Subject: Right hand for our service robot

Hello,

We build a humanoid robot that fetches and hands over everyday things in laboratories and offices. We need a five-fingered right hand for it, with a camera looking out of the palm and a sense of touch in all five fingertips. We will take about 200 a year.

The hand has to wrap round a handle, pinch small things between thumb and index finger, and close each finger on its own. We need 4 N at a fingertip and 6 N at the thumb. Going from open to closed should take no more than half a second. The robot also carries bags: 3 kg hooked over the four fingers. Our emergency stop cuts the hand's power, and it must not drop what it holds when that happens.

The arm ends in an ISO 9409-1-31.5-4-M5 flange: four M5 threads on a 31.5 mm circle, a 40 mm centring diameter and a 5 mm pin. From that face to the fingertips we have 235 mm. With the thumb spread as far as it goes, the hand may be 155 mm wide. It may weigh 650 g, since every gram comes off what the arm can lift.

The arm supplies 24 V at up to 5 A and talks over RS485. The camera picture goes back by USB. We want all of this in one plug at the wrist, because the hand comes off for service.

The robot works indoors in dry rooms. Fingertips wear out, so our technicians must be able to change one on site with a hand tool, without opening the rest of the hand.

Please send us a proposal.

Regards,
Head of Hardware

**Design reasoning**

## What the forces ask of a joint

A fingertip press bends two joints. With the pad's working point 62.5 mm from the knuckle and 30 mm from the middle joint, which at first turns 0.75 times as fast, the knuckle needs 4 N × (62.5 + 0.75 × 30) mm = 0.34 N m. Over the range I allow 0.35 N m. For the thumb's 6 N I estimate 0.79 N m at its base when open, falling to 0.46 N m at full bend.

The 3 kg bag may hang on two fingers only: 14.7 N each. At the same lever that is 1.25 N m at a knuckle, and it must hold without power.

## Six drives for twelve joints

| Choice | Option | Outcome |
|---|---|---|
| Number of drives | One per joint, twelve | Six more at about 26 g take 580 g to about 735 g: over 650 g |
| | **One per finger, two in the thumb** | The other joints follow by links |
| Kind of drive | Cords | 0.35 N m at a pulley radius of 6 mm is 58 N of cord pull; the motors still sit in the hand, and each needs a brake or a locking gear |
| | Gear motor across each knuckle | A 28 mm motor does not fit a finger pitch of 18 mm |
| | **Motor and screw along the palm** | Slim, and the screw locks itself |
| Touch | Motor current | Says nothing once the screw is locked |
| | **Magnets in soft pads over Hall chips** | Reads a held grip too |

Four drives stand in the palm, below the fingers. One lies across the heel of the palm and swings the thumb, and one lies in the thumb's root and bends it.

## A screw that holds the bag

The screw is 4-48 UNF, with 0.529 mm of lead. Its lead angle is 3.9° against about 6.6° of friction, so it holds without current. The coarser 4-40 UNC has 4.8° and would slip once shaking took about a quarter off the friction; this one bears a loss of about two fifths.

- **Force:** 0.67 A × 11.5 mN m/A × 4.2 = 32 mN m. At 33% efficiency for gear head and screw together, that gives 126 N over the lead.
- **Speed:** 19,700 rpm / 4.2 × 0.529 mm = 41 mm/s unloaded.
- **Knuckle:** the crank's shortest lever is 4.25 mm. 126 N × 4.25 mm less 12% friction and the spring gives 0.47 N m, against 0.35 needed.
- **Thumb swing:** the same drive on a shortest lever of 4.1 mm gives 126 N × 4.1 mm less 12% = 0.45 N m. A sideways press of 6 N, 68 mm from the shaft, needs 0.41.
- **Thumb bend:** a 12 × 21 mm motor with 7:1 gives an estimated 0.78 N m at full bend, where it is weakest, against 0.46. Open, it gives about 1.5, against 0.79.
- **Bag:** 1.25 N m / 4.25 mm = 294 N in the screw. A 3 × 8 × 3.5 mm thrust bearing with 590 N static rating passes this into the housing, so the motor takes no thrust.

The drives' forces and torques are peak values. A finger's winding bears 1.8 W for good, which is 50 N. A full squeeze heats it with (0.67 A)² × 25 ohm = 11 W, so it may fill about a sixth of the time; then the locked screw holds it.

Two Hall sensors on each drive board read a magnet on the push rod, and the controller works out the joint angles from that.

## Rod, link and leads inside one finger

Each knuckle bracket carries the knuckle and also the trunnions of its drive. The rod's force closes within the bracket, and the palm frame sees only outside loads.

A link runs from a fixed pin in front of the knuckle to the back of the middle joint. As the knuckle turns 85°, the tip curls by about 90°.

The widths nest from the inside out: link eye 4.4 mm, bracket cheeks 7.4 mm over their outsides, first frame 10.6 mm, cover 14.6 mm. At 18 mm pitch, 3.4 mm stays free between the covers of the parallel index and middle fingers, and 3.0 mm between their screw heads.

When a finger is open, the frame's flat heel stands on the bracket, so a push on the pad bypasses the screw. A spring between frame and link takes up play.

## A thumb that swings and folds

The thumb swings through 90° on an upright shaft. The carrier's crank reaches round that shaft to the rod, and a 4 mm high rib backs it. The thumb's own drive bends its middle joint. Two links tied to the carrier make the root follow, and a third link curls the tip.

## Pieces, materials, processes

At 200 hands a year, hard tooling does not suit the metal pieces or the shells. Only the rubber pads get moulds.

| Pieces | Material | Process | What it asks of the shape |
|---|---|---|---|
| Palm frame, knuckle and swing brackets | 7075-T6 | Milled, anodised | Corner reliefs in the pockets |
| Flange, hub, drive housings and cap, camera ring | 7075-T6 | Turned, some also milled | Housings bored in steps from one end |
| Finger and thumb frames, carrier, tip roots, finger and end links | Stainless 303 | Milled | Rounded inner corners |
| Thumb root links | Stainless 304 | Laser-cut | Flat, 1.21 mm |
| Lead screws, bearing seats | Stainless 303 | Turned | Round, few cross features |
| Push rods | Phosphor bronze | Turned, flats milled | Nut and rod in one |
| Pivot sleeves; bushes | Stainless 420; phosphor bronze | Turned | Pivots of 3.5 mm, but 3 mm for the thumb's swing shaft and post |
| Shells, covers, tips, camera strap | PA12 | Powder printed; all but the strap lacquered | 0.2 mm room at printed faces |
| Pads | NBR, 40 Shore A | Pressed in a mould | Pockets open to the back |
| Return springs | Spring steel | Coiled | Open hooks |
| Boards | FR4 | Machine-placed | 0.8 mm in drives and tips |

Gear motors, thrust bearings, magnets, camera module, connectors, screws and hinge pins are bought.

## A wrist whose bolts the hand covers

The hand hides the four M5 bolts. The flange is therefore a separate cup that goes onto the arm first. The hand's 40.94 mm hub drops into its 41 mm bore, a pin clocks it, and four M3 screws round the wrist clamp it.

## Wiring through one plug

An M12 Y-coded socket has four power and four data pins, which suits 24 V, one RS485 pair and one USB pair. A main board in the wrist fuses each drive at 1 A. Drive, camera and touch leads have 8, 5 and 4 poles, so none fits another kind's socket. The touch leads cross the middle joints between the cheeks.

## Building and repairing it

1. Build the drives, then the fingers on their brackets.
2. Screw the palm frame to the hub, and each finger into its own pocket.
3. Fit the main board, the swing and the bare thumb, then plug in the leads.
4. Pass the front shell over the thumb, cover the thumb's root, and close the back.
5. Drop the hand into the flange.

A fingertip is shell, touch board and pad bonded as one. It comes off with one screw and one plug.

## Check against the brief

| Target | Verdict |
|---|---|
| 4 N at a fingertip | Met on paper as a short squeeze, 0.47 against 0.35 N m; to be tested |
| 6 N at the thumb | Bend met on paper as a short squeeze; to be tested. Not shown for the swing: it has only 10% to spare, 0.45 against 0.41 N m, and that rests on the 33% efficiency, which must be measured. Under about 30%, the swing needs more than 0.67 A |
| Closed in 0.5 s | 8.0 mm / 41 mm/s = 0.20 s for a finger, about 0.29 s for the thumb's bend, both unloaded; to be tested |
| 3 kg on four fingers | 294 N in a screw with only two fingers loaded, bearing 590 N; to be tested |
| Holds without power | Met on paper; to be tested under vibration, as only 2.7° separates lead and friction angles. A bag that shakes loose can land on someone's foot, so before release the screws must hold the bag through that test with the power cut |
| 235 mm long | Met: 208 mm from the arm's face |
| 155 mm wide, thumb spread | Met: about 138 mm |
| 650 g | Met: 580 g |
| Arm flange | Met: four 5.5 mm holes on a 31.5 mm circle, a 40 mm centring bore and a 5 mm pin hole |
| 24 V, 5 A | Met: 5 × 0.67 + 0.37 = 3.7 A in the motors, 3.8 A in all |
| RS485 and USB in one plug | Met in pins: one pair each on four data pins; the camera picture through them is to be tested |
| Handle grip, pinch, separate fingers | Separate drives met; grips to be tested |
| Touch in five tips, palm camera | Fitted; to be calibrated |
| Tip change on site | One screw and one plug; whether the lead has slack enough to draw the tip off is to be tested |
| Dry rooms | Met; the joints are unsealed |

Weak spots that stay open:

- There is no overload clutch. On a bent finger, 590 N × 4.25 mm / 85 mm = about 30 N at the pad reaches the bearing's rating. On an open finger, I estimate that the first frame begins to yield at about the same push. Please tell me what knocks to expect: above 30 N, the drive needs a clutch and the frame thicker cheeks.
- A side knock on the thumb loads the carrier's crank, which needs a stress sum before release and a test of its own.
- In a pinch the pads meet near their ends, not face to face, so the outer magnets sit there.
- The thumb has no spring and keeps an estimated 2 to 3 mm of play at its pad. With the palm down, a nearly open finger keeps about 3°. If small things slip in the pinch test, the thumb needs a spring too.
- The camera's USB lines have no surge clamp on the main board; one must be added.
- After an emergency stop, the locked screws also keep hold of a person's trapped finger. The model has no manual release yet, and the hand must get one.

design.py (build123d, millimetres) builds the pieces and their assembly, and ends with product, the parts list, where each made piece names the folder of its shop programs. Its other words: bodies: what moves as one, the first standing still; joins: how the copies of a body hold; joints: a tree, each at 0 in the pose drawn; stops: copies that meet at the end of a range; loops: pins that close a linkage; couples: gears, screws, belts and cables; springs: their two ends; cables: drawn only; order: each copy with the way it comes from, and how far; show: about six seconds of the product at work; stands: false if it is held, hung or bolted down; mounted: what a wall, door or bench holds; part_of: the larger machine; yearly: how many are made in a year; spec: the ratings, loads, sizes and flows of such a product; drives: what moves each axis; tools: tool points with their payload. Part 1 of 3:

FILE: design.py
"""Five-finger right hand with palm camera and magnetic touch pads: six screw actuators work twelve joints through crossed links."""
import functools
import math
from bisect import bisect
from itertools import accumulate

from build123d import *


# Fits
PLAY = 0.03  # off a shaft that runs or slips
SLIP = 0.02  # round what is pushed in by hand, or set in retaining compound
ROOM = 0.2  # beside a printed face
FLOAT = 0.1  # beside a link or lug
LEAD_IN = 0.2

# Pivots: a hardened sleeve with a thin-head screw in each end, running in bronze bushes
PIVOT_D, PIVOT_THREAD = 3.5, 2.5
POST_D, POST_THREAD = 3, 2
BUSH_D, BUSH_SHORT, BUSH_LONG = 4.5, 1.4, 2.5
PIN_D, TAIL_PIN_D = 2, 3
PIN_SEAT, TAIL_PIN_SEAT = PIN_D + SLIP, TAIL_PIN_D + SLIP
KNURL_OVER, KNURL_L = 0.08, 1.2  # a hinge pin slips through greased, and its knurled end bites into the near cheek
BASE_COLLAR_D, SWING_COLLAR_D = 5.5, 6  # of the collared bushes
HEADS = {"Pivot screw M2.5": (2.5, 5.5, 1.1, 2), "Small screw M2.5": (2.5, 4, 1.1, 1.5), "Small screw M2": (2, 3.5, 0.6, 1.3)}  # thin heads: thread, across, high, key
CLEAR = {1.6: 1.8, 2: 2.2, 2.5: 2.7, 3: 3.4, 5: 5.5}
COUNTERSINK = {2.5: 5.6, 3: 6.7}  # ISO 10642
PITCH = {1.6: 0.35, 2: 0.4, 2.5: 0.45, 3: 0.5, 5: 0.8}

# Actuator, along z. The thumb's hangs on a tail pin at z = 0
SHORT_REACH, LONG_REACH, STROKE = 50.5, 59, 9.1  # to the rod's pin, drawn in
MOTOR_D, MOTOR_L, SLOW_MOTOR_D, SLOW_MOTOR_L, MOTOR_FACE, LEADS_AT = 13, 28, 12, 21, 27.3, 1.6  # the leads leave its side, so far from its rear
BARREL_D, BARREL_FROM, THUMB_BARREL_D, THUMB_BARREL_FROM, BARREL_TO, NOSE_TO = 14.6, 16, 14, 4.1, 34.8, 47.7
NOSE_W, NOSE_ROUND, FLATS_FROM, BACK_FLAT, SLIT_W, SLIT_TO = 8, 2, 27.9, 6.4, 4.8, 24.4
FINGER_STUDS, SWING_STUDS, SWING_FLATS = (40.5, 13), (32.8, 14.1), 11.6  # trunnions: z, and the width over their ends
BOARD_SEAT, BOARD_W, BOARD_NECK, BOARD_FROM, BOARD_WAIST, BOARD_TO = 6.7, 11.6, 7.6, 12, 25.2, 45
CAP_THREAD, SEAT_THREAD, FINE_PITCH, CAP_L = 12.5, 10, 0.5, 1.9
TAIL_W, TAIL_R = 6, 2.8  # the stub for the tail pin; the eyes that hold it
LEAD_SLOT, MAGNET_SLOT, OVERRUN = 2.4, 3.2, 0.3  # the magnet's slot outlasts the stroke: the nut is the end stop, on bush and lip
THRUST_BORE, THRUST_D, THRUST_W, THRUST_WASHER = 3, 8, 3.5, 1  # thrust ball bearing F3-8M
SHOULDER_AT, SCREW_BUSH_W, END_FLOAT, COLLAR_D, COLLAR_W = 33.6, 1, 0.05, 5, 0.6
SEAT_FLOOR, SEAT_L, SEAT_HOLE, SPANNER_D, SPANNER_SPAN, RUN_OUT = 0.9, 2.3, 3.4, 1.2, 6, 0.85
COLLAR_AT = SHOULDER_AT - SCREW_BUSH_W - END_FLOAT - COLLAR_W
THRUST_AT = COLLAR_AT - THRUST_W
SEAT_AT = THRUST_AT - SEAT_FLOOR
SEAT_TO = SEAT_AT + SEAT_L + 3 * END_FLOAT
LEAD_SLOT_TO = MOTOR_FACE - SLOW_MOTOR_L + LEADS_AT + 1
SCREW_D, SCREW_LEAD, SCREW_TO = 2.845, 0.529, 45.6  # 4-48 UNF
TANG_W, TANG_L = 1.2, 1.6
NUT_BORE, NUT_D, NUT_L, NUT_AT = 6, 5.8, 3, SHOULDER_AT + 0.3
LIP_AT, MAGNET_AT = NUT_AT + NUT_L + STROKE, NUT_AT + NUT_L / 2
ROD_D, EYE_W, EYE_NECK, EYE_ROUND, ROD_TAPPED = 4, 2.4, 2.3, 1.6, 13.7  # the screw stays clear of the tap's run-out, right to the nut's stop
ROD_MAGNET_D, ROD_MAGNET_H, PAD_MAGNET_D, MAGNET_H, MAGNET_SEAT = 2, 4, 1.5, 0.8, 1.9
HALLS_AT = [MAGNET_AT + STROKE * share for share in (0.25, 0.75)]
BOARD_SCREW, MOUTH_AT = 31.5, 23  # the drive board's screw; the mouth of its socket
THIN_BOARD = 0.8

# Fingers: x along the pivots, z along the finger, -y the palm's side, origin on the knuckle; points are (y, z)
FINGERS = {"index": (27, 135, 0), "middle": (9, 135, 0), "ring": (-9, 134, 2.5), "little": (-27, 133, 6)}  # x, z, splay
KNUCKLE_RANGE = 85
ANCHOR, MIDDLE_JOINT = (-4.4, -4), (-2, 32.5)  # the link's fixed pin; the middle joint
CRANK, TIP_CRANK = (4.4, -4), (4, -4)  # the rod's pin; the link's pin, from the middle joint
SPRING_PIN, SPRING_HOOK, HOOK_HOLE = (1.9, 4.3), (2.4, 22.5), 1  # a cross pin in the first frame; a hole in the link
EAR_T, EAR_AT, EAR_D = 1, (3.3, 22), 5.2  # the link is thinned for the hook
SPRING_D, SPRING_WIRE, SPRING_FREE, SPRING_COILS = 3.8, 0.4, 14.8, 22  # its length is taken inside the hooks
LINK_EYE_W, LINK_W, LINK_STEP, BARREL_R = 4.4, 3, 7, 2.9
CHEEKS_IN, CHEEKS_OUT = LINK_EYE_W + 2 * FLOAT, 7.4
BASE_W, BASE_TOP, BASE_T, SLOT_FLOOR = 13.2, -11.3, 3, 8.4
TAB_W, TAB_T, TAB_END, TAB_SCREWS = 9, 3.7, -27.5, (-19.3, -25.2)
TRUNNION_Y, WEB_Y, WEB_IN, KEYHOLE = 5.1, 1.6, NOSE_W + 2 * FLOAT, PIVOT_D + FLOAT  # the bracket's webs carry the actuator
KNUCKLE_EYE, HEEL_R, STOP_W, STOP_BACK = 3.5, 2.3, 10.4, 6.8  # the open finger's heel stands on the bracket
FORK_IN, FORK_OUT = CHEEKS_OUT + 2 * FLOAT, 10.6
ROOT_W, ROOT_SLOT = 6, LINK_W + 2 * FLOAT
TANG_T, TANG_END, TANG_SCREW, TANG_SEAT = 3.6, 14, 8.6, 5  # a fingertip's screw goes in from the back, and its head lies on y = TANG_SEAT
FLANK_SCREW, FLANK_SEAT = (TANG_T / 2, 11.9), 4.4  # that of the thumb's tip goes in from the far flank
NECK_IN, NECK_OUT, NECK_STEP = ROOT_W + 2 * FLOAT, 8.6, 12
BRIDGE_Y, BRIDGE_BACK, BRIDGE_FROM, BRIDGE_TO = 4.8, 6.1, 6, 17
KNUCKLE_SEAT, EAR_SEAT = 6.4, 5.3  # under the heads, from the finger's middle
PAD_SEAT = -3.3
TOUCH_W, TOUCH_FOOT, TOUCH_FROM, TOUCH_MOUTH, TOUCH_END = 6, 7.2, 7, 7.9, 1.9  # the board; the mouth of the socket on its back; its end beyond the last chip
TOUCH_CHIPS, CHIP_ROOM, CHIP_ROOM_W = (31.5, 37.2), 2.4, 4.2  # the magnets stay clear of the chips at full grip
# Rows of a skin: z, half width, front, back, fullness in front and behind, y of the widest line
COVER = [(-10, 7.2, -10, 9, 4, 3.6, 0), (4, 7.3, -10, 9, 4, 3.6, 0), (14, 7.1, -8.8, 8.4, 3.6, 3.6, 0), (24, 6.7, -7.8, 7.7, 3.4, 3.6, 0), (37, 6.3, -7.2, 7.3, 3.4, 3.6, 0)]
FACET, FACET_SIZE = [(1, -9.2), (4, -9.25), (8, -9.25), (13, -8.65), (18, -8.1), (21, -7.95), (23.5, -8.05)], (12, 6)  # the scoop on its front: z and y of the floor; half axes
FINGERTIP = [(-3, 6.2, -7, 9.2, 3, 3, 1), (5, 5.9, -7, 9, 3, 3, 0.5), (15, 5.4, -7, 7.4, 3, 2.6, -1), (28, 5.2, -7, 5.4, 3, 2.4, -2), (35, 4.8, -7, 4, 3, 2.3, -2.3)]
FINGER_PAD = [(6.5, 5.5, -6.7, 0, 2.8, 2, PAD_SEAT), (18, 5.35, -7.3, 0, 2.6, 2, PAD_SEAT), (30, 5.3, -7.9, 0, 2.5, 2, PAD_SEAT), (36, 4.85, -7.7, 0, 2.4, 2, PAD_SEAT)]
PAD_FROM, TIP_L = 2.9, 42

# Thumb swing
SWING_AT, SWING_POSE, SWING_RANGE = (18.3, -20.5, 60), 30, (-22, 68)
SWING_CRANK = (-3.4, 5.2)
LUG_R, LUG_GAP, LUG_SLOT, LUG_H, CARRIER_GAP, CARRIER_LUG_R, CARRIER_WEB = 4.6, 5.4, 9.8, 10.6, 12.6, 3, 5.2
ARM_FROM, ARM_H, ARM_SLOT_END, ARM_SLOT = 3.1, 5, 0.1, EYE_W + 2 * FLOAT
BRACE_FROM, BRACE_H, THROAT_R, ARM_ROOT_R = 1.9, 4, 1.7, 1.3  # a rib on the carrier's web, between the bracket's lugs, backs the crank
SWING_TRUNNION, YOKE_R, YOKE_FLOOR, YOKE_NOTCH = (-19.1, 12.7), 4.5, 23.5, (-4.4, 22.5, -2.6)  # the bracket's yoke carries the actuator
YOKE_IN, KEYHOLE_TURN = SWING_FLATS + 2 * FLOAT, 250  # its keyholes open square to the rod
YOKE_OUT = YOKE_IN + 2 * BUSH_SHORT
BRACKET_FOOT, BRACKET_SCREWS, BRACKET_TAPPED = (-13, 9), (-8.5, 4.5), 7  # from and to in x

# Thumb: as the fingers, with the origin on its base pivot
THUMB_OUT, THUMB_RISE, THUMB_RANGE = 8.9, 30, 35
THUMB_ANCHOR, THUMB_MIDDLE, THUMB_STUD, THUMB_POST, THUMB_END = (-8, 2.4), (-5.7, 46.7), (0.9, 43.4), (-9.2, 40.4), (-10.5, 66.7)
THUMB_TAIL, THUMB_CRANK = (6.3, -0.2), (7.3, 50.3)
END_ROOT_TURN, END_TURN = 8, 30  # of the tip's root and of its shell, about the end joint
MIDDLE_IN, MIDDLE_OUT, THUMB_LINK_T, END_LINK_T = 8.4, 11.6, 1.21, 3
THUMB_IN, THUMB_OUT_W, LOBE_IN, LOBE_OUT = 14.4, 17.6, 18, 20.2
BASE_SEAT, POST_SEAT, STUD_SEAT, END_SEAT = 10.1, 9.7, 10.4, 7  # under the heads, from the thumb's middle
THUMB_BRIDGE, MIDDLE_BRIDGE = (-9.1, 27.5, 35), (1.2, 53, 58)  # y of its face, from and to in z
THUMB_WALL, THUMB_PAD_SEAT = 1.2, 2.2
THUMB_TOUCH_SEAT, THUMB_CHIPS = -4.6, (15.3, 21)  # its touch board lies along the root's tang
THUMB_ROOT = [(-7, 10.9, -12.5, 14.2, 3.4, 3, 0), (1, 11.3, -13.2, 15, 3.4, 3, 0), (13, 11.6, -13.8, 15.4, 3.4, 3, 0), (28, 11.6, -14, 15.6, 3.6, 3, 0),
              (38, 11.5, -13.4, 15.5, 4.4, 3, 0), (46, 11.3, -12.5, 15.1, 4.6, 3, 0), (51, 11, -12, 13.9, 4.6, 3, 0), (56, 10.4, -11.5, 11.8, 4.6, 3, 0)]
THUMB_NECK = [(39, 10.4, -12, 11.6, 4, 3, -2), (46, 10.6, -12.2, 12.1, 4, 3, -2), (50, 10.5, -12.3, 11.3, 4, 3, -2), (54, 9.7, -12.6, 9.6, 4, 3, -2.5),
              (58.5, 8.7, -13.2, 7, 4, 3, -3.3), (63, 7.8, -13.9, 4.6, 4, 3, -4.6), (68, 7.2, -14.6, 1.8, 4, 3, -6.2), (73, 7, -15, -0.8, 4, 3, -7.6)]
THUMB_CUFF = [(48, 11, -12.6, 12.7, 4, 3, -2), (54, 10.2, -13, 10.5, 4, 3, -2.5), (58.5, 9.2, -13.6, 8, 4, 3, -3.3), (63, 8.3, -14.3, 5.4, 4, 3, -4.6), (70, 7.6, -15.2, 1.3, 4, 3, -6.8)]
THUMB_TIP = [(-4, 7.2, -4, 11, 2.8, 2.8, 3.5), (4, 7.3, -4, 10.6, 2.8, 2.8, 3.3), (10, 7.1, -5, 10.2, 2.6, 2.7, 3), (14, 6.8, -4.8, 9.6, 2.4, 2.6, 3), (17.5, 6.3, -4, 8.9, 2.3, 2.4, 3)]
THUMB_TIP_L, THUMB_BED = 25.3, [(-8, 5.9), (-2.6, 11.3, 4.8), (THUMB_PAD_SEAT + 4, 23, -4), (6, 27)]  # the line between pad and shell
NICK, NICK_W, NICK_FLOOR = [(-0.5, 67.5), (-1.6, 69.6)], 0.6, 5.7  # the short seam in the rim above the cuff
SEAM_SCREW, SEAM_SEAT = (1.8, 42.5), 14.8  # on the back of the root: x and z; y under its head
SEAM_TAB = (11.8, 14.2)  # from and to in y

# Wrist flange: the tool's side of ISO 9409-1-31.5-4-M5. It is bolted to the arm first, with four ISO 4762 M5x10;
# the hand's hub then drops into it, a pin clocks it, and the four screws round the wrist clamp the cup's wall to it through clearance holes.
FLANGE_D, FLANGE_T, SPIGOT_D, FLANGE_H = 50, 3.5, 46, 12
ISO_PCD, ISO_THREAD, ISO_BORE, ISO_BORE_DEEP, ISO_DOWEL = 31.5, 5, 40, 1.5, 5
HUB_D, HUB_PLAY, HUB_FROM, HEAD_NOTCH, CUP_H, WRIST_EDGE = 41, 0.06, 5, 10, FLANGE_H - 0.2, 0.4
WRIST_THREAD, WRIST_CLEAR, WRIST_SCREW_Z, WRIST_TAPPED, WRIST_WELL = 3, 3.6, 8, 7.3, 6.3
WRIST_SEAT, WRIST_FLATS_FROM, SHELL_GAP = SPIGOT_D / 2 - 0.2, 4.8, 0.35
CLOCK_AT, CLOCK_TURN, CLOCK_PROUD, CLOCK_SLOT = 10.5, 225, 1.8, (3.4, PIN_D + 0.05, 2.2)  # the pin's slot runs radially: length, width, depth

# Palm frame: a plate behind the actuators, on a foot; every bracket stands in a pocket that locates it
PLATE_Y, PLATE_T, RIB_Y, DECK_Y, FOOT_Y, FOOT_H = 12.4, 3.6, 6, 2, 2.6, 5
POCKET_Y, POCKET_PLAY, RELIEF_R = PLATE_Y + 1, 0.05, 1.7
PLATE = [(16, FLANGE_H), (18.5, 20), (23.3, 35), (27.5, 46), (30, 54), (33.6, 68)]
PLATE_TOP = [(33.6, 120.3), (3, 120.3), (-33.6, 117.5)]
FOOT_SCREWS, FOOT_DOWELS = [(x, 6.5) for x in (-9, -3, 3, 9)], [(-6, 10.3), (6, 10.3)]
BOARD_POSTS = [(x * side, z) for x, z in ((17.6, 27), (15, 48)) for side in (-1, 1)]
POST_R, POST_TAPPED, FOOT_REAMED = 2.4, 6, 5
MAIN_W, MAIN_FROM, MAIN_TO, MAIN_T = 46, 13.5, 51.5, 1.6
PALM_SCREWS = [(-24, 46.5), (24, 46.5)]
BACK_SCREWS, TIE_SCREWS, BACK_SEAT, BACK_TAPPED = [(0, 66), *BOARD_POSTS[:2]], [(-16.7, 115), (18, 115)], 18.4, 5.5
TIE_NUT_Y, TIE_NUT_W, TIE_NUT_H, TIE_DEEP = -2, 5, 2, 9  # ISO 4032 M2.5, captive in a post of the front shell that stands on the brackets' webs
RIB_X, RIB_W, RIB_FROM, RIB_TO, CROSS_RIB_TO = 18, 2.4, 68, 111.5, 70.4  # between index and middle finger; the rib round the swing's bracket leads into it
EDGE_RIB = [(-40, 68), (-28.4, 68), (-31.9, 104), (-40, 104)]
WINDOW_W, WINDOW_FROM, WINDOW_TO = 9, -65.5, -33  # along each finger; its motor swings into it
SOCKET_Z, SOCKET_SEAT, SOCKET_WELL = 26.5, 16.3, 21
HATCH_W, HATCH_FROM, HATCH_TO = 22, 18, 51  # in the plate, for the wrist socket and the two rear plugs

# Palm and wrist skin
WALL, PAD_SUNK, PAD_PROUD, SEAM_Y, LAP, TOP_WALL = 2.2, 1, 0.4, 3.5, 1.5, 1.5
WRIST = [(FLANGE_T + SHELL_GAP, 25.3, -25.3, 25.3, 2, 2, 0), (11, 26.6, -25.8, 25.6, 2, 2.05, 0), (20, 27.9, -25.6, 25.3, 2.05, 2.2, 0), (27, 28.9, -25.2, 24.9, 2.1, 2.4, 0),
         (31.5, 30.1, -25.1, 24.6, 2.1, 2.55, 0), (34.2, 31.4, -25.3, 24.5, 2.15, 2.6, 0)]
# The palm's rows end with the fullness of the front on the thumb's side, which falls away where the thumb folds flat over it
PALM = [(*WRIST[-1], WRIST[-1][4]), (40, 31.8, -23.6, 23.4, 2.3, 3, 0, 2.3), (44.5, 32.9, -22.3, 22.5, 2.6, 3.4, 0, 2.6), (49.5, 34.8, -21.6, 21.8, 2.9, 3.9, 0, 2.9),
        (55, 36.8, -21, 21.2, 3, 4.4, 0, 2.9), (61, 38.5, -20.1, 20.8, 3, 4.8, 0, 2.7), (69, 39.7, -18.3, 20.4, 2.8, 5.4, 0, 2.1), (80, 40.2, -15.7, 20, 2.7, 6, 0, 1.6),
        (92, 40.2, -15, 19.8, 3, 6, 0, 2.25), (108, 40.1, -14.2, 19.7, 3.6, 6, 0, 3.5), (117, 39.7, -13.2, 19.6, 4, 6, 0, 4), (121, 39, -12, 19.2, 4, 6, 0, 4), (125, 37.5, -10, 18.2, 4, 6, 0, 4)]
PALM_TOP, TOP_ROUND = [(-42, 119.2), (4, 124), (42, 120.9)], 1
WEBS, WEB_H, WEB_R, WEB_BLEND = [(-17.4, 122.8), (0, 123.9), (18, 123.5)], 2.4, 0.7, 1.6  # between the fingers: x, and z of the foot
CUTOUT_Y, PAD_Y = 5.2, -3.5
CAMERA_Z, RING_D, RING_BORE, RING_FRONT = 92, 7.5, 6.2, -14.9  # the ring lies 0.5 under the pad's face
RING_FLANGE, RING_SEAT, RING_L, WINDOW_T = (9.5, 0.6), -13.1, 2.8, 0.5  # its flange bears on the shell, from the front
CAMERA_W, CAMERA_H, CAMERA_SEAT, LENS_D, LENS_L = 8.5, 3.4, -11.4, 5.2, 2.7
STRAP_X, STRAP_W, STRAP_T, CAMERA_SCREWS = 0.9, 3.6, 1.6, 7.5  # the strap lies between the sockets of two drive boards
PAD_BACKING, BACKING_AT, BACKING_SIZE, FIN_FROM, FIN_TO = 1.4, (-6.5, 92), (50, 42), 90, 108  # the wall is thicker under the pad, and a fin stands on the frame's rib

# Main board's sockets: poles, x, z, and where the lead lies in the loom that passes the swing's actuator. Each kind of lead has its own number of poles
SOCKETS = {"little drive": (8, -12, 40, -19), "little touch": (4, -17, 33.5, -17.2), "ring drive": (8, 0, 40, -15.4), "ring touch": (4, -8.5, 32.5, -13.6), "camera": (5, 0, 25, -11.8),
           "middle drive": (8, -6, 47.5, -10), "middle touch": (4, 0, 32.5, -8.2), "index drive": (8, 12, 40, -6.4), "index touch": (4, 8.5, 32.5, -4.6),
           "thumb touch": (4, 17, 33.5, -1), "thumb drive": (8, 6, 47.5, 1)}
SWING_SOCKET, SUPPLY_SOCKET = (-3, 47.5), (0, 40.5)  # on its back
LOOM_Y = -15.9
SOCKET_H, SOCKET_D, PLUG_H = 4.25, 2.9, 2  # JST SH
TIP_SOCKET, TIP_PLUG_H = (5.4, 1.75, 2.7), 1.5  # JST SUR: wide, thick, long
POWER_SOCKET, POWER_PLUG_H = (20, 6.9, 8.5), 1.5  # Molex CLIK-Mate 2.0

BELOW, ABOVE = (Align.CENTER, Align.CENTER, Align.MAX), (Align.CENTER, Align.CENTER, Align.MIN)
FRONT = Plane.XZ  # sketches in (x, z); it looks toward -y
SIDE = Plane.YZ  # sketches in (y, z); it looks toward +x


def turned(point, angle, about=(0, 0)):
    c, s = math.cos(math.radians(angle)), math.sin(math.radians(angle))
    u, v = point[0] - about[0], point[1] - about[1]
    return (about[0] + u * c - v * s, about[1] + u * s + v * c)


def shifted(point, by):
    return (point[0] + by[0], point[1] + by[1])


TRUNNION = (TRUNNION_Y, CRANK[1] - LONG_REACH + FINGER_STUDS[0])
STOP_Z = CRANK[1] - HEEL_R
LINK_END = shifted(MIDDLE_JOINT, TIP_CRANK)
END_LINK_END = shifted(THUMB_END, turned(TIP_CRANK, END_ROOT_TURN))
SPRING_L = math.dist(SPRING_PIN, SPRING_HOOK) + (PIN_D - HOOK_HOLE) / 2
CLOCK_PIN = turned((CLOCK_AT, 0), CLOCK_TURN)
STUDS_W = THUMB_IN + 2 * FLOAT
CARRIER_ANCHOR = shifted((THUMB_OUT, 0), turned(THUMB_ANCHOR, THUMB_RISE - 90))


def outline(*stations):
    """The face inside a belt that runs anticlockwise round circles (u, v, r): r < 0 is a hollow, and no r a corner."""
    rings = [(*s, 0)[:3] for s in stations]
    ways = [math.atan2(b[1] - a[1], b[0] - a[0]) + math.asin((a[2] - b[2]) / math.dist(a[:2], b[:2])) for a, b in zip(rings, rings[1:] + rings[:1])]
    rim = lambda ring, way: (ring[0] + ring[2] * math.sin(way), ring[1] - ring[2] * math.cos(way))
    edges = []
    for k, ring in enumerate(rings):
        if ring[2]:
            sense = math.copysign(1, ring[2])
            turn = sense * ((sense * (ways[k] - ways[k - 1])) % math.tau)
            if 1e-6 < abs(turn) < math.tau - 1e-6:
                edges.append(Edge.make_three_point_arc(rim(ring, ways[k - 1]), rim(ring, ways[k] - turn / 2), rim(ring, ways[k])))
        edges.append(Edge.make_line(rim(ring, ways[k]), rim(rings[(k + 1) % len(rings)], ways[k])))
    return Face(Wire(edges))


def flowing(*runs):
    """The face inside a chain of splines, each through its points; straight lines close the gaps between them."""
    edges = []
    for run, after in zip(runs, runs[1:] + runs[:1]):
        if len(run) > 1:
            edges.append(Edge.make_spline([Vector(p) for p in run]))
        if run[-1] != after[0]:
            edges.append(Edge.make_line(run[-1], after[0]))
    return Face(Wire(edges))


def slab(face, start, end, plane=SIDE):
    """The face, drawn in the plane, swept from start to end along the plane's normal."""
    return Solid.extrude(plane.offset(start) * face, plane.z_dir * (end - start))


def across(face, width):
    return slab(face, -width / 2, width / 2)


def deep(face, y0, y1):
    return slab(face, -y1, -y0, FRONT)


def disc(at, d):
    return Face(Wire.make_circle(d / 2, Plane((*at, 0))))


def oblong(at, width, length, r):
    u, v = width / 2 - r, length / 2 - r
    return outline(*[(*shifted(at, corner), r) for corner in ((u, -v), (u, v), (-u, v), (-u, -v))])


def grown(face, by):
    return Face(face.outer_wire().offset_2d(by))


def section(z, half, front, back, n_front, n_back, mid, n_thumb=None, halved=False):
    """A skin's outline at z. Fullness 2 is an ellipse, 6 nearly square; halved leaves the back flat."""
    edges, count = [], 16
    for depth, right, left in ((front - mid, n_thumb or n_front, n_front), (back - mid, n_back, n_back))[:1 if halved else 2]:
        turns = [(k * math.pi / 400, right if k < 200 else left) for k in range(401)]
        fine = [Vector(half * math.copysign(abs(math.cos(t)) ** (2 / power), math.cos(t)), mid + depth * (math.sin(t) ** (2 / power) if 0 < k < 400 else 0), z) for k, (t, power) in enumerate(turns)]
        run = [0, *accumulate((b - a).length for a, b in zip(fine, fine[1:]))]
        spots = [(bisect(run, s := run[-1] * k / count) - 1, s) for k in range(1, count)]
        points = [fine[0], *(fine[i] + (fine[i + 1] - fine[i]) * ((s - run[i]) / (run[i + 1] - run[i])) for i, s in spots), fine[-1]]
        ways = [Vector(0, math.copysign(run[-1] / count, way * depth), 0) for way in (1, -1)]
        edges.append(Edge.make_spline(points, ways, parameters=list(range(count + 1)), scale=False))
    return Wire(edges + [Edge.make_line((-half, mid, z), (half, mid, z))] * halved)


def dome(row, to):
    """Rows that close a skin from this row to a round end at z = to."""
    z, half, front, back, n_front, n_back, mid = row
    rows = [(z + (to - z) * math.sqrt(1 - f * f), half * f, mid + (front - mid) * f, mid + (back - mid) * f, n_front, n_back, mid) for f in (0.94, 0.85, 0.72, 0.56, 0.4, 0.25, 0.12)]
    return rows if to > z else rows[::-1]


def even(rows, count):
    """Rows at even steps, on curves that pass through the given ones and never overshoot them."""
    steps = [math.hypot(b[0] - a[0], max(abs(v - u) for u, v in zip(a[1:4], b[1:4]))) for a, b in zip(rows, rows[1:])]
    rates = [[(v - u) / h for u, v in zip(a, b)] for a, b, h in zip(rows, rows[1:], steps)]
    slopes = [rates[0], *([2 * p * q / (p + q) if p * q > 0 else 0 for p, q in zip(a, b)] for a, b in zip(rates, rates[1:])), rates[-1]]
    out = []
    for i in range(count):
        s, k = i * sum(steps) / (count - 1), 0
        while k < len(steps) - 1 and s > steps[k]:
            s, k = s - steps[k], k + 1
        t, h = s / steps[k], steps[k]
        out.append([(1 + 2 * t) * (1 - t) ** 2 * a + t * (1 - t) ** 2 * h * p + t * t * (3 - 2 * t) * b + t * t * (t - 1) * h * q for a, b, p, q in zip(rows[k], rows[k + 1], slopes[k], slopes[k + 1])])
    return out


def skin(rows, inset=0.0, count=12, halved=False):
    """A smooth solid along z through the rows, or one that lies by inset inside it."""
    return Solid.make_loft([section(z, half - inset, front + inset, back - inset, *rest, halved=halved) for z, half, front, back, *rest in even(rows, count)])


def heading(at, toward, x_dir=None):
    """A place whose +z points this way."""
    return Plane(origin=at, x_dir=x_dir, z_dir=toward).location


def flanks(point, half):
    """The two places, at either end of a pivot, whose +z points outward."""
    return [heading((side * half, *point), (side, 0, 0), (0, 1, 0)) for side in (1, -1)]


def bore(at, d, length=40):
    return across(disc(at, d), length)


def spot_faces(at, d, half):
    return [slab(disc(at, d), side * half, side * (half + 10)) for side in (1, -1)]


def finger_place(name):
    x, z, splay = FINGERS[name]
    return Location((x, 0, z), (0, -splay, 0))


def on_plate(name, x, z):
    """Where a point of a finger lies on the palm frame, as (x, z)."""
    return shifted(FINGERS[name][:2], turned((x, z), FINGERS[name][2]))


# The countersunk screws in the plate, by what they hold: (thread, place)
PLATE_SCREWS = {name: [(2.5, on_plate(name, 0, z)) for z in TAB_SCREWS] for name in FINGERS}
PLATE_SCREWS["swing"] = [(3, (SWING_AT[0] + x, SWING_AT[2])) for x in BRACKET_SCREWS]
PLATE_HOLES = {d: [at for screws in PLATE_SCREWS.values() for size, at in screws if size == d] for d in COUNTERSINK}
STRAP_SCREWS = [(STRAP_X, CAMERA_Z + way * CAMERA_SCREWS) for way in (1, -1)]
WRIST_SCREWS = [heading((*turned((WRIST_SEAT, 0), angle), WRIST_SCREW_Z), (*turned((1, 0), angle), 0)) for angle in (225, 315, 45, 135)]


# ---------------------------------------------------------------- pivots
def tube(outside, inside, length, lead_in=LEAD_IN):
    with BuildPart() as part:
        Cylinder(outside / 2, length, align=ABOVE)
        if lead_in:
            chamfer(part.edges().filter_by(GeomType.CIRCLE), lead_in)
        Hole(inside / 2)
    return part.part


def make_anchor_sleeve():
    return tube(PIVOT_D - PLAY, PIVOT_THREAD, CHEEKS_OUT, FLOAT)


def make_knuckle_sleeve():
    return tube(PIVOT_D - PLAY, PIVOT_THREAD, FORK_OUT, FLOAT)


def make_middle_sleeve():
    return tube(PIVOT_D - PLAY, PIVOT_THREAD, NECK_OUT, FLOAT)


def make_thumb_anchor_sleeve():
    return tube(PIVOT_D - PLAY, PIVOT_THREAD, THUMB_IN, FLOAT)


def make_thumb_base_sleeve():
    return tube(PIVOT_D - PLAY, PIVOT_THREAD, THUMB_OUT_W, FLOAT)


def make_thumb_middle_sleeve():
    return tube(PIVOT_D - PLAY, PIVOT_THREAD, LOBE_IN, FLOAT)


def make_thumb_end_sleeve():
    return tube(PIVOT_D - PLAY, PIVOT_THREAD, MIDDLE_OUT, FLOAT)


def make_thumb_shaft():
    """The swing's shaft, and the post that anchors the thumb's end link."""
    return tube(POST_D - PLAY, POST_THREAD, THUMB_OUT_W, FLOAT)


def make_short_bush():
    return tube(BUSH_D - SLIP, PIVOT_D, BUSH_SHORT, FLOAT)


def make_trunnion_bush():
    """Set flush outside, it stands proud of the web inside, and keeps the housing off it."""
    return tube(BUSH_D - SLIP, PIVOT_D, (BASE_W - NOSE_W - FLOAT) / 2, FLOAT)


def collared_bush(inside, length, collar, thick):
    """The collar lies under z = 0."""
    with BuildPart() as part:
        Cylinder((BUSH_D - SLIP) / 2, length, align=ABOVE)
        Cylinder(collar / 2, thick, align=BELOW)
        rims = part.edges().filter_by(GeomType.CIRCLE).sort_by(Axis.Z)
        chamfer([rims[0], rims[-1]], FLOAT)
        Hole(inside / 2)
    return part.part


def make_long_bush():
    """Of the thumb's base pivot; the collars locate the thumb's frame along it."""
    return collared_bush(PIVOT_D, BUSH_LONG, BASE_COLLAR_D, (THUMB_IN - MIDDLE_OUT - FLOAT) / 2)


def make_swing_bush():
    """Plain, since the thumb tilts hard on it while it stands still; the collars carry the carrier."""
    return collared_bush(POST_D, (LUG_H - LUG_GAP) / 2, SWING_COLLAR_D, (CARRIER_GAP - LUG_H - FLOAT) / 2)


def make_link_bush():
    return tube(BUSH_D - SLIP, PIVOT_D, THUMB_LINK_T, FLOAT)


def make_tail_spacer():
    return tube(5, TAIL_PIN_D + 0.1, (THUMB_IN - TAIL_W) / 2 - FLOAT)


def make_middle_spacer():
    return tube(5, PIVOT_D + 0.1, (THUMB_IN - MIDDLE_OUT) / 2 - FLOAT, FLOAT)


def make_tip_spacer():
    return tube(5, PIVOT_D + 0.1, (MIDDLE_IN - ROOT_W) / 2 - FLOAT, FLOAT)


# ---------------------------------------------------------------- actuator
def make_screw_bush():
    """Centres the lead screw, and takes its collar when the rod pulls."""
    return tube(THRUST_D, THRUST_BORE + SLIP, SCREW_BUSH_W, FLOAT)


def make_bearing_seat():
    """Takes the screw's thrust into the housing, past the motor. It is run home with the fingers, turned back
    a tenth of a turn, which is the screw's end float, and locked with compound."""
    with BuildPart() as part:
        with Locations((0, 0, SEAT_AT)):
            Cylinder(SEAT_THREAD / 2, SEAT_L, align=ABOVE)
        chamfer(part.edges().filter_by(GeomType.CIRCLE), LEAD_IN)
        with Locations((0, 0, THRUST_AT)):
            Cylinder((THRUST_D + SLIP) / 2, SEAT_L, align=ABOVE, mode=Mode.SUBTRACT)
            Hole(SEAT_HOLE / 2)
            with GridLocations(SPANNER_SPAN, 0, 2, 1):  # for a pin spanner
                Hole(SPANNER_D / 2)
    return part.part


def housing_bore(motor_d, mouth):
    """(diameter, z), from the mouth past the step on which the motor rests to the shoulder of the screw's bush."""
    core, seat, floor = SEAT_THREAD - FINE_PITCH, THRUST_D + SLIP, SEAT_TO + RUN_OUT
    return [(motor_d + 2 * FLOAT, mouth), (motor_d, mouth + 2 * LEAD_IN), (motor_d, MOTOR_FACE), (core, MOTOR_FACE), (core, floor), (seat + 2 * LEAD_IN, floor), (seat, floor + LEAD_IN), (seat, SHOULDER_AT)]


def housing(motor_d, outside, mouth, nose_round):
    """What the three housings share: the bores for motor, bearing seat, bearings, nut and rod, the nose, and the seat of the board."""
    inside = [*housing_bore(motor_d, mouth), (NUT_BORE, SHOULDER_AT), (NUT_BORE, LIP_AT), (ROD_D, LIP_AT), (ROD_D, NOSE_TO)]
    half, corner = NOSE_W / 2, NOSE_W / 2 - nose_round
    back = [(corner, corner, nose_round), (-corner, corner, nose_round)] if corner else [(0, 0, half)]
    with BuildPart() as part:
        with BuildSketch(Plane.XZ):
            Polygon((outside / 2, mouth), (outside / 2, NOSE_TO), *[(d / 2, z) for d, z in inside[::-1]], align=None)
        revolve(axis=Axis.Z)
        with Locations((0, 0, MOTOR_FACE)):
            Cylinder(SEAT_THREAD / 2, SEAT_TO - MOTOR_FACE, align=ABOVE, mode=Mode.SUBTRACT)
        with BuildSketch(Plane.XY.offset(BARREL_TO)):  # the nose: slim between cheeks or webs, tall under the board
            Circle(outside)
            add(outline((half, -outside), *back, (-half, -outside)), mode=Mode.SUBTRACT)
        extrude(amount=NOSE_TO, mode=Mode.SUBTRACT)
        with Locations((0, -BOARD_SEAT - 1, BOARD_FROM - 0.5)):
            Box(outside, 2, NOSE_TO, align=ABOVE, mode=Mode.SUBTRACT)
        with BuildSketch(FRONT):
            with Locations((0, MAGNET_AT + STROKE / 2)):  # the rod's magnet reaches up to the board
                SlotCenterToCenter(STROKE + 2 * OVERRUN, MAGNET_SLOT, rotation=90)
            with Locations((0, BOARD_SCREW)):
                Circle(1.6 / 2)
        extrude(amount=outside, mode=Mode.SUBTRACT)
    return part.part


def trunnion_housing(studs, flats):
    """Holds the gear head in a short barrel, which is slit where the board lies on the motor."""
    z, over = studs
    with BuildPart() as part:
        add(housing(MOTOR_D, BARREL_D, BARREL_FROM, NOSE_ROUND))
        with BuildSketch(FRONT), Locations((0, BARREL_FROM)):
            SlotCenterToCenter(2 * (SLIT_TO - BARREL_FROM), SLIT_W, rotation=90)
        extrude(amount=BARREL_D, mode=Mode.SUBTRACT)
        with Locations((0, BACK_FLAT + 1, FLATS_FROM)):  # its back clears the palm frame
            Box(BARREL_D, 2, NOSE_TO, align=ABOVE, mode=Mode.SUBTRACT)
        if z < BARREL_TO:
            with Locations(*[(way * (flats / 2 + 1), 0, FLATS_FROM) for way in (1, -1)]):
                Box(2, BARREL_D, NOSE_TO, align=ABOVE, mode=Mode.SUBTRACT)
        add([slab(disc((0, z), PIVOT_D - PLAY), way * flats / 2, way * over / 2) for way in (1, -1)])
    return part.part


def make_actuator_housing():
    return trunnion_housing(FINGER_STUDS, NOSE_W)


def make_swing_housing():
    return trunnion_housing(SWING_STUDS, SWING_FLATS)


def make_thumb_housing():
    with BuildPart() as part:
        add(housing(SLOW_MOTOR_D, THUMB_BARREL_D, THUMB_BARREL_FROM, NOSE_W / 2))
        with Locations((0, 0, THUMB_BARREL_FROM)):
            Cylinder(CAP_THREAD / 2, CAP_L + FINE_PITCH, align=ABOVE, mode=Mode.SUBTRACT)
        with BuildSketch(FRONT), Locations((0, THUMB_BARREL_FROM)):  # open to the mouth: the motor slides in with its leads on
            SlotCenterToCenter(2 * (LEAD_SLOT_TO - THUMB_BARREL_FROM), LEAD_SLOT, rotation=90)
        extrude(amount=THUMB_BARREL_D, mode=Mode.SUBTRACT)
    return part.part


def make_actuator_cap():
    """The tail of the thumb's actuator. It is screwed in flush, to the nearest half turn that lines up its eye, and locked with compound; it never touches the motor."""
    with BuildPart() as part:
        with Locations((0, 0, THUMB_BARREL_FROM)):
            Cylinder(CAP_THREAD / 2, CAP_L, align=ABOVE)
        chamfer(part.edges().filter_by(GeomType.CIRCLE), LEAD_IN)
        Cylinder(TAIL_W / 2, THUMB_BARREL_FROM, align=ABOVE)
        Sphere(TAIL_W / 2, arc_size2=0, align=BELOW)
        add(bore((0, 0), TAIL_PIN_D + PLAY), mode=Mode.SUBTRACT)
    return part.part


def make_lead_screw():
    with BuildPart() as part:
        with Locations((0, 0, SEAT_AT)):
            Cylinder(SCREW_D / 2, SCREW_TO - SEAT_AT, align=ABOVE)
            Cylinder((THRUST_BORE - SLIP) / 2, SHOULDER_AT - SEAT_AT, align=ABOVE)
        rims = part.edges().filter_by(GeomType.CIRCLE).sort_by(Axis.Z)
        chamfer([rims[0], rims[-1]], LEAD_IN)
        with Locations((0, 0, COLLAR_AT)):
            Cylinder(COLLAR_D / 2, COLLAR_W, align=ABOVE)
        with Locations((0, 0, SEAT_AT)):  # slot for the tang of the gear motor's shaft
            Box(TANG_W, COLLAR_D, TANG_L, align=ABOVE, mode=Mode.SUBTRACT)
    return part.part


def push_rod(reach):
    """Nut and rod in one; the nut's head carries the position magnet, and the pin in its eye keeps it from turning."""
    r = ROD_D / 2 - SLIP
    with BuildPart() as part:
        with Locations((0, 0, NUT_AT)):
            Cylinder(NUT_D / 2, NUT_L, align=ABOVE)
            Cylinder(r, reach + r - NUT_AT, align=ABOVE)
            Cylinder(SCREW_D / 2, ROD_TAPPED, align=ABOVE, mode=Mode.SUBTRACT)
        fillet(part.edges().sort_by(Axis.Z)[-1], EYE_ROUND)
        with BuildSketch(Plane.XY.offset(reach - EYE_NECK)):
            Circle(NUT_D)
            Rectangle(EYE_W, NUT_D, mode=Mode.SUBTRACT)
        extrude(amount=2 * EYE_NECK, mode=Mode.SUBTRACT)
        add(bore((0, reach), PIN_D + PLAY), mode=Mode.SUBTRACT)
        add(deep(disc((0, MAGNET_AT), ROD_MAGNET_D + FLOAT), -NUT_D, -MAGNET_SEAT), mode=Mode.SUBTRACT)
    return part.part


def make_finger_rod():
    return push_rod(LONG_REACH)


def make_thumb_rod():
    return push_rod(SHORT_REACH)


def drive_face():
    side = [(BOARD_W / 2, BOARD_FROM), (BOARD_W / 2, BOARD_WAIST), (BOARD_W / 2 - 0.8, BOARD_WAIST + 0.8), (BOARD_NECK / 2, BARREL_TO), (BOARD_NECK / 2, BOARD_TO)]
    return outline(*side, *[(-x, z) for x, z in side[::-1]])


def make_drive_board():
    """Lies on housing and motor on an insulating, heat-conducting adhesive film."""
    with BuildPart() as part:
        with BuildSketch():
            add(drive_face())
            with Locations((0, BOARD_SCREW)):
                Circle(CLEAR[1.6] / 2, mode=Mode.SUBTRACT)
        extrude(amount=THIN_BOARD)
    return part.part

# ---------------------------------------------------------------- finger
def make_knuckle_bracket():
    """Carries both the knuckle and the actuator's trunnions, so the rod's force stays within it. The trunnions pass in
    through the keyholes, and their bushes then lock them in. A push on the open finger goes into the stop, not the screw."""
    under, tab = BASE_TOP - BASE_T, POCKET_Y - TAB_T
    side = outline((WEB_Y + 2, TAB_END + 2, 2), (POCKET_Y, TAB_END), (POCKET_Y, BASE_TOP), (STOP_BACK + 1.8, BASE_TOP + 1.7, -1.7), (STOP_BACK, STOP_Z), (CRANK[0] - 0.1, STOP_Z + 1.9, -1.9),
                   (0, 0, KNUCKLE_EYE), (*ANCHOR, BARREL_R), (-4.8, -8.8, -1.8), (-3, under), (WEB_Y - 1.7, under - 1.7, -1.7))
    before_stop = outline((-10, BASE_TOP), (1.4, BASE_TOP + 1.7, 1.7), (3.6, STOP_Z), (3.6, 10), (-10, 10))
    with BuildPart() as part:
        add(across(side, BASE_W))
        with Locations(*[(way * (STOP_W / 2 + 5), 0, BASE_TOP) for way in (1, -1)]):
            Box(10, 40, 20, align=ABOVE, mode=Mode.SUBTRACT)
        add([slab(before_stop, way * CHEEKS_OUT / 2, way * BASE_W) for way in (1, -1)], mode=Mode.SUBTRACT)
        with Locations(*[(way * (TAB_W / 2 + 5), PLATE_Y - FLOAT + 5, 0) for way in (1, -1)]):  # the tab fits its pocket in the palm frame
            Box(10, 10, 80, mode=Mode.SUBTRACT)
        with BuildSketch(Plane.XY.offset(under)), Locations((0, tab - 10)):  # for the actuator's nose
            RectangleRounded(WEB_IN, 20, NOSE_ROUND)
        extrude(amount=TAB_END, mode=Mode.SUBTRACT)
        with Locations((0, SLOT_FLOOR - 10, 0)):  # for link, rod and sensor leads
            Box(CHEEKS_IN, 20, 2 * (BASE_T - under), mode=Mode.SUBTRACT)
        with Locations((0, TRUNNION[0] - 2, TRUNNION[1])):
            Box(2 * BASE_W, 4, KEYHOLE, mode=Mode.SUBTRACT)
        add([bore((0, 0), BUSH_D), bore(TRUNNION, BUSH_D), bore(ANCHOR, PIVOT_D)], mode=Mode.SUBTRACT)
        add([deep(disc((0, z), 2.5), tab - 1, POCKET_Y) for z in TAB_SCREWS], mode=Mode.SUBTRACT)
    return part.part


def make_first_frame():
    """The first segment's channel; the rod works on the crank behind the knuckle, whose flat heel is the stop."""
    side = outline((*CRANK, HEEL_R), (CRANK[0] + HEEL_R - 0.5, STOP_Z + 0.5, 0.5), (BRIDGE_BACK, BRIDGE_FROM), (BRIDGE_BACK - 3, 19, 3), (*MIDDLE_JOINT, 3.1), (-2.1, 12, 2.5), (-4.5, 4.3, -3.15), (0, 0, 3))
    with BuildPart() as part:
        add(across(side, FORK_OUT))
        with Locations(*[(way * (NECK_OUT / 2 + 1), 0, NECK_STEP) for way in (1, -1)]):
            Box(2, 20, 30, align=ABOVE, mode=Mode.SUBTRACT)
        with BuildSketch(FRONT.offset(-BRIDGE_Y)):
            RectangleRounded(FORK_IN, 2 * (NECK_STEP - 1.5), 2)
            Rectangle(NECK_IN, 80)
        extrude(amount=15, mode=Mode.SUBTRACT)
        with BuildSketch(FRONT):
            with Locations((0, BRIDGE_FROM - 10)):
                RectangleRounded(FORK_IN, 20, 2)
            with Locations((0, BRIDGE_TO + 15)):
                RectangleRounded(NECK_IN, 30, 2)
        extrude(amount=-10, mode=Mode.SUBTRACT)
        add([bore((0, 0), PIVOT_D), bore(MIDDLE_JOINT, PIVOT_D), bore(CRANK, PIN_SEAT), bore(SPRING_PIN, PIN_SEAT)], mode=Mode.SUBTRACT)
    return part.part


def make_finger_link():
    """Crosses from the front of the knuckle to the back of the middle joint, and so curls the tip."""
    side = outline((*ANCHOR, BARREL_R), (-0.6, 0.3, -2.1), (1.5, 18.9, -1.7), (*SPRING_HOOK, 1.7), (*LINK_END, 2.2), (-1.2, 24.6, -1.8), (-1, 19.9, 2), (-7.7, 0.4, -2))
    with BuildPart() as part:
        add(across(side, LINK_EYE_W))
        with Locations(*[(way * (LINK_W / 2 + 1), 0, LINK_STEP) for way in (1, -1)]):
            Box(2, 20, 30, align=ABOVE, mode=Mode.SUBTRACT)
        add([bore(ANCHOR, PIVOT_D), bore(LINK_END, PIN_D + PLAY), bore(SPRING_HOOK, HOOK_HOLE), *spot_faces(EAR_AT, EAR_D, EAR_T / 2)], mode=Mode.SUBTRACT)
    return part.part


def root_side():
    return outline((*TIP_CRANK, 2.2), (TANG_T + 3, 4.5, -3), (TANG_T - 0.8, TANG_END - 0.8, 0.8), (0.8, TANG_END - 0.8, 0.8), (-2, 5.2, -2), (0, 0, 3.1))


def make_tip_root():
    """Fork and tang of all five tips."""
    with BuildPart() as part:
        add(across(root_side(), ROOT_W))
        with BuildSketch(FRONT), Locations((0, -4)):
            SlotOverall(15.4, ROOT_SLOT, rotation=90)
        extrude(amount=10, both=True, mode=Mode.SUBTRACT)
        add([bore((0, 0), BUSH_D), bore(TIP_CRANK, PIN_SEAT), bore(FLANK_SCREW, 2), deep(disc((0, TANG_SCREW), PIVOT_THREAD), -1, TANG_T + 1)], mode=Mode.SUBTRACT)
    return part.part


def make_return_spring():
    """Music wire, 0.3 N/mm, with open hooks 3 inside: it is hooked on from the back of the finished frame, and pulls the link open with 1.2 to 3.6 N,
    which takes the play out of screw and pins. The hooks then bear 1100 MPa, 44% of the wire's strength."""
    return tube(SPRING_D, SPRING_D - 2 * SPRING_WIRE, SPRING_L, 0)


def touch_face(chips):
    """Along the tip, from its joint: wide at the socket, and tapered beyond the last chip."""
    side = [(TOUCH_FOOT / 2, TOUCH_FROM), (TOUCH_FOOT / 2, TOUCH_FROM + 4), (TOUCH_W / 2, TOUCH_FROM + 5), (TOUCH_W / 2, chips[-1] + 0.4), (TOUCH_W / 2 - 1, chips[-1] + TOUCH_END)]
    return outline(*side, *[(-x, y) for x, y in side[::-1]])


def touch_board(chips):
    with BuildPart() as part:
        extrude(touch_face(chips), THIN_BOARD, dir=(0, 0, 1))
    return part.part


def make_touch_board():
    return touch_board(TOUCH_CHIPS)


def make_thumb_touch_board():
    return touch_board(THUMB_CHIPS)


# ---------------------------------------------------------------- thumb
def make_swing_bracket():
    """Carries the swing's lugs on a post, and the trunnions of its actuator in a yoke, so the rod's force stays within it."""
    back, (left, right) = POCKET_Y - SWING_AT[1], BRACKET_FOOT
    neck = YOKE_NOTCH[1] - YOKE_NOTCH[2]
    post = outline((0, 0, LUG_R), (LUG_R + 4, 15, -4), (right, neck), (right, back), (YOKE_NOTCH[0], back), (YOKE_NOTCH[0] - 1, neck), YOKE_NOTCH, (-5.8, 7.5, -4))
    yoke = outline((*SWING_TRUNNION, YOKE_R), YOKE_NOTCH, (right, neck), (right, back), (left, back), (left - 4, neck + 3, -4))
    with BuildPart() as part:
        add(slab(yoke, -YOKE_OUT / 2, YOKE_OUT / 2, Plane.XY))
        with BuildSketch(SIDE.offset(YOKE_NOTCH[0])), Locations((YOKE_FLOOR - 15, 0)):
            RectangleRounded(30, YOKE_IN, 2.5)
        extrude(amount=-30, mode=Mode.SUBTRACT)
        add(slab(post, -LUG_H / 2, LUG_H / 2, Plane.XY))
        Box(20, 2 * LUG_SLOT, LUG_GAP, mode=Mode.SUBTRACT)  # the crank swings here
        with Locations((0, 0), SWING_TRUNNION):
            Hole(BUSH_D / 2)
        with Locations(Location(SWING_TRUNNION, KEYHOLE_TURN) * Pos(YOKE_R, 0)):
            Box(2 * YOKE_R, KEYHOLE, 2 * YOKE_OUT, mode=Mode.SUBTRACT)
        add([deep(disc((x, 0), 3), back - BRACKET_TAPPED, back) for x in BRACKET_SCREWS], mode=Mode.SUBTRACT)
    return part.part


def carrier_side(rib, root):
    """The throat takes the bracket's two lugs, with a rib of the given height and root radius between them."""
    top, gap, r = THUMB_OUT_W / 2, CARRIER_GAP / 2, CARRIER_LUG_R
    throat = [(-r, gap), (CARRIER_WEB - THROAT_R, gap - THROAT_R, -THROAT_R), (CARRIER_WEB - root, rib / 2 + root, -root), (BRACE_FROM, rib / 2)]
    return outline((-r, -top), (6.7, 1.5 - top, 1.5), (11.2, -5.8, -3), (THUMB_OUT, 0, 3.1), (10.2, 4.7, -1.7), (*CARRIER_ANCHOR, 2.9), (2.5, top + 2, -2), (-r, top),
                   *throat, *[(x, -z, *rest) for x, z, *rest in throat[::-1]])


def make_thumb_carrier():
    """Swings about z, with the thumb toward +x; the hooked crank reaches round the shaft to the rod."""
    r = CARRIER_LUG_R
    with BuildPart() as part:
        add([deep(carrier_side(BRACE_H, THROAT_R), -MIDDLE_OUT / 2, ARM_FROM), deep(carrier_side(ARM_H, ARM_ROOT_R), ARM_FROM, MIDDLE_OUT / 2)])
        add(slab(outline((3.5, -r), (3.5, -7), (14, -7), (14, 7), (3.5, 7), (3.5, r), (0, 0, r)), -20, 20, Plane.XY), mode=Mode.INTERSECT)
        add(slab(outline((6, ARM_FROM), (6, MIDDLE_OUT / 2), (1.5, 7.3), (*SWING_CRANK, 2.1)), -ARM_H / 2, ARM_H / 2, Plane.XY))
        with Locations((BRACE_FROM, 0, 0)):  # the rib runs on into the crank
            Box(CARRIER_WEB - BRACE_FROM, ARM_FROM, BRACE_H, align=(Align.MIN, Align.MIN, Align.CENTER))
        with BuildSketch(FRONT.offset(-r)), Locations((ARM_SLOT_END - 4.5, 0)):
            SlotOverall(9, ARM_SLOT)
        extrude(amount=-10, mode=Mode.SUBTRACT)
        Hole(POST_D / 2)
        with Locations(SWING_CRANK):
            Hole(PIN_SEAT / 2)
        add([deep(disc((THUMB_OUT, 0), BUSH_D), -10, 10), deep(disc(CARRIER_ANCHOR, PIVOT_D), -10, 10)], mode=Mode.SUBTRACT)
    return part.part


def thumb_frame_side():
    return outline((*THUMB_TAIL, TAIL_R), (8, 8, -3), (1, 30, 3), (1.7, 41, -3), (*THUMB_MIDDLE, 3.3), (*THUMB_POST, 2.3), (-12.5, 36, -2), (-8.5, 17, 2), (-4.9, 7, -3.3), (0, 0, 3.1))


def channel(side, outside, inside, face, start, end, toward):
    """Two cheeks and, from start to end, a bridge between them that lies beyond y = face."""
    with BuildPart() as part:
        add(across(side, outside))
        with Locations((0, face - toward * 15, 0)):
            Box(inside, 30, 200, mode=Mode.SUBTRACT)
        with BuildSketch(FRONT), Locations((0, start - 20), (0, end + 20)):
            RectangleRounded(inside, 40, 2.5)
        extrude(amount=20, both=True, mode=Mode.SUBTRACT)
    return part.part


def make_thumb_frame():
    with BuildPart() as part:
        add(channel(thumb_frame_side(), THUMB_OUT_W, THUMB_IN, *THUMB_BRIDGE, -1))
        add([bore((0, 0), PIVOT_D), bore(THUMB_TAIL, TAIL_PIN_SEAT), bore(THUMB_MIDDLE, BUSH_D), bore(THUMB_POST, POST_D)], mode=Mode.SUBTRACT)
    return part.part


def middle_frame_side():
    return outline((*THUMB_CRANK, 2.4), (2.6, 57.5, 2), (*THUMB_END, 3.1), (-15.2, 58, -5), (*THUMB_MIDDLE, 3.1), (*THUMB_STUD, 2.9))


def make_thumb_middle_frame():
    with BuildPart() as part:
        add(channel(middle_frame_side(), MIDDLE_OUT, MIDDLE_IN, *MIDDLE_BRIDGE, 1))
        add([slab(disc(THUMB_STUD, PIVOT_D - PLAY), way * MIDDLE_OUT / 2, way * STUDS_W / 2) for way in (1, -1)])  # the links' studs, cut from the solid
        add([bore(THUMB_MIDDLE, PIVOT_D), bore(THUMB_END, PIVOT_D), bore(THUMB_STUD, PIVOT_THREAD), bore(THUMB_CRANK, PIN_SEAT)], mode=Mode.SUBTRACT)
    return part.part


def thumb_link_face():
    """Crosses the root from the carrier to the middle segment; bowed to stay in front of the wide part of the drive board at every bend."""
    return outline((*THUMB_ANCHOR, 2.9), (-2.5, 21, -3), (2, 34, -3), (*THUMB_STUD, 2.9), (-6.7, 22.5, 3), (-12.6, 8.5, -3))


def make_thumb_link():
    with BuildPart() as part:
        with BuildSketch():
            add(thumb_link_face())
            with Locations(THUMB_ANCHOR):
                Circle(PIVOT_D / 2, mode=Mode.SUBTRACT)
            with Locations(THUMB_STUD):
                Circle(BUSH_D / 2, mode=Mode.SUBTRACT)
        extrude(amount=THUMB_LINK_T)
    return part.part


def end_link_face():
    """Crosses the middle segment from the root to the tip; bowed to pass the middle joint."""
    return outline((*THUMB_POST, 2.3), (*THUMB_MIDDLE, -2.05), (*END_LINK_END, 2.2))


def make_thumb_end_link():
    with BuildPart() as part:
        with BuildSketch():
            add(end_link_face())
            with Locations(THUMB_POST):
                Circle(POST_D / 2, mode=Mode.SUBTRACT)
            with Locations(END_LINK_END):
                Circle((PIN_D + PLAY) / 2, mode=Mode.SUBTRACT)
        extrude(amount=END_LINK_T)
    return part.part


# ---------------------------------------------------------------- palm
def make_wrist_flange():
    with BuildPart() as part:
        Cylinder(FLANGE_D / 2, FLANGE_T, align=ABOVE)
        Cylinder(SPIGOT_D / 2, CUP_H, align=ABOVE)
        Cylinder(ISO_BORE / 2, ISO_BORE_DEEP, align=ABOVE, mode=Mode.SUBTRACT)  # H7, centres on the 40 h8 of an ISO 9409-1 arm flange
        with Locations((0, 0, HUB_FROM)):
            Cylinder(HUB_D / 2, CUP_H, align=ABOVE, mode=Mode.SUBTRACT)
        chamfer(part.faces().sort_by(Axis.Z)[0].edges() + part.faces().sort_by(Axis.Z)[-1].edges(), WRIST_EDGE)
        with PolarLocations(ISO_PCD / 2, 4):
            Hole(CLEAR[ISO_THREAD] / 2)
        with PolarLocations(ISO_PCD / 2, 1, -45):
            Hole(ISO_DOWEL / 2)
        with Locations(*WRIST_SCREWS):
            Cylinder(WRIST_CLEAR / 2, (SPIGOT_D - HUB_D) / 2 + 1, align=BELOW, mode=Mode.SUBTRACT)
        with Locations((0, 0, WRIST_FLATS_FROM)), PolarLocations(WRIST_SEAT + 1, 4, 45):  # flats under the heads
            Box(2, 10, CUP_H, align=ABOVE, mode=Mode.SUBTRACT)
        with BuildSketch(Plane.XY.offset(HUB_FROM)), PolarLocations(CLOCK_AT, 1, CLOCK_TURN):
            SlotOverall(*CLOCK_SLOT[:2])
        extrude(amount=-CLOCK_SLOT[2], mode=Mode.SUBTRACT)
    return part.part


def make_wrist_hub():
    """The hand is built on it; its notches clear the heads of the flange's bolts."""
    with BuildPart() as part:
        with Locations((0, 0, HUB_FROM)):
            Cylinder((HUB_D - HUB_PLAY) / 2, FLANGE_H - HUB_FROM, align=ABOVE)
        chamfer(part.edges().filter_by(GeomType.CIRCLE), WRIST_EDGE)
        with BuildSketch(), PolarLocations(HUB_D / 2, 4):
            SlotCenterToCenter(HUB_D - ISO_PCD, HEAD_NOTCH)
        extrude(amount=FLANGE_H, mode=Mode.SUBTRACT)
        with Locations(*[(x, y, FLANGE_H) for x, y in FOOT_SCREWS]):
            Hole(3 / 2)
        with Locations(*[(x, y, FLANGE_H) for x, y in FOOT_DOWELS]):
            Hole(PIN_SEAT / 2, FOOT_REAMED)
        with Locations(CLOCK_PIN):
            Hole(PIN_SEAT / 2)
        with Locations(*WRIST_SCREWS):
            Cylinder(WRIST_THREAD / 2, WRIST_SEAT - HUB_D / 2 + WRIST_TAPPED, align=BELOW, mode=Mode.SUBTRACT)
    return part.part


def plate_face():
    return outline(*PLATE, *PLATE_TOP, *[(-x, z) for x, z in PLATE[::-1]])


def pockets():
    """For the feet of the brackets: middle, turn, width and length."""
    for name, (_, _, splay) in FINGERS.items():
        yield on_plate(name, 0, TAB_END / 2), splay, TAB_W, -TAB_END
    left, right = BRACKET_FOOT
    yield (SWING_AT[0] + (left + right) / 2, SWING_AT[2]), 0, right - left, YOKE_OUT


def rib_faces():
    """The two tall ribs: one reaches from the swing's bracket to those of the knuckles, and one runs along the little finger's edge of the palm."""
    return [oblong((RIB_X, (RIB_FROM + RIB_TO) / 2), RIB_W, RIB_TO - RIB_FROM, 1), outline(*EDGE_RIB)]
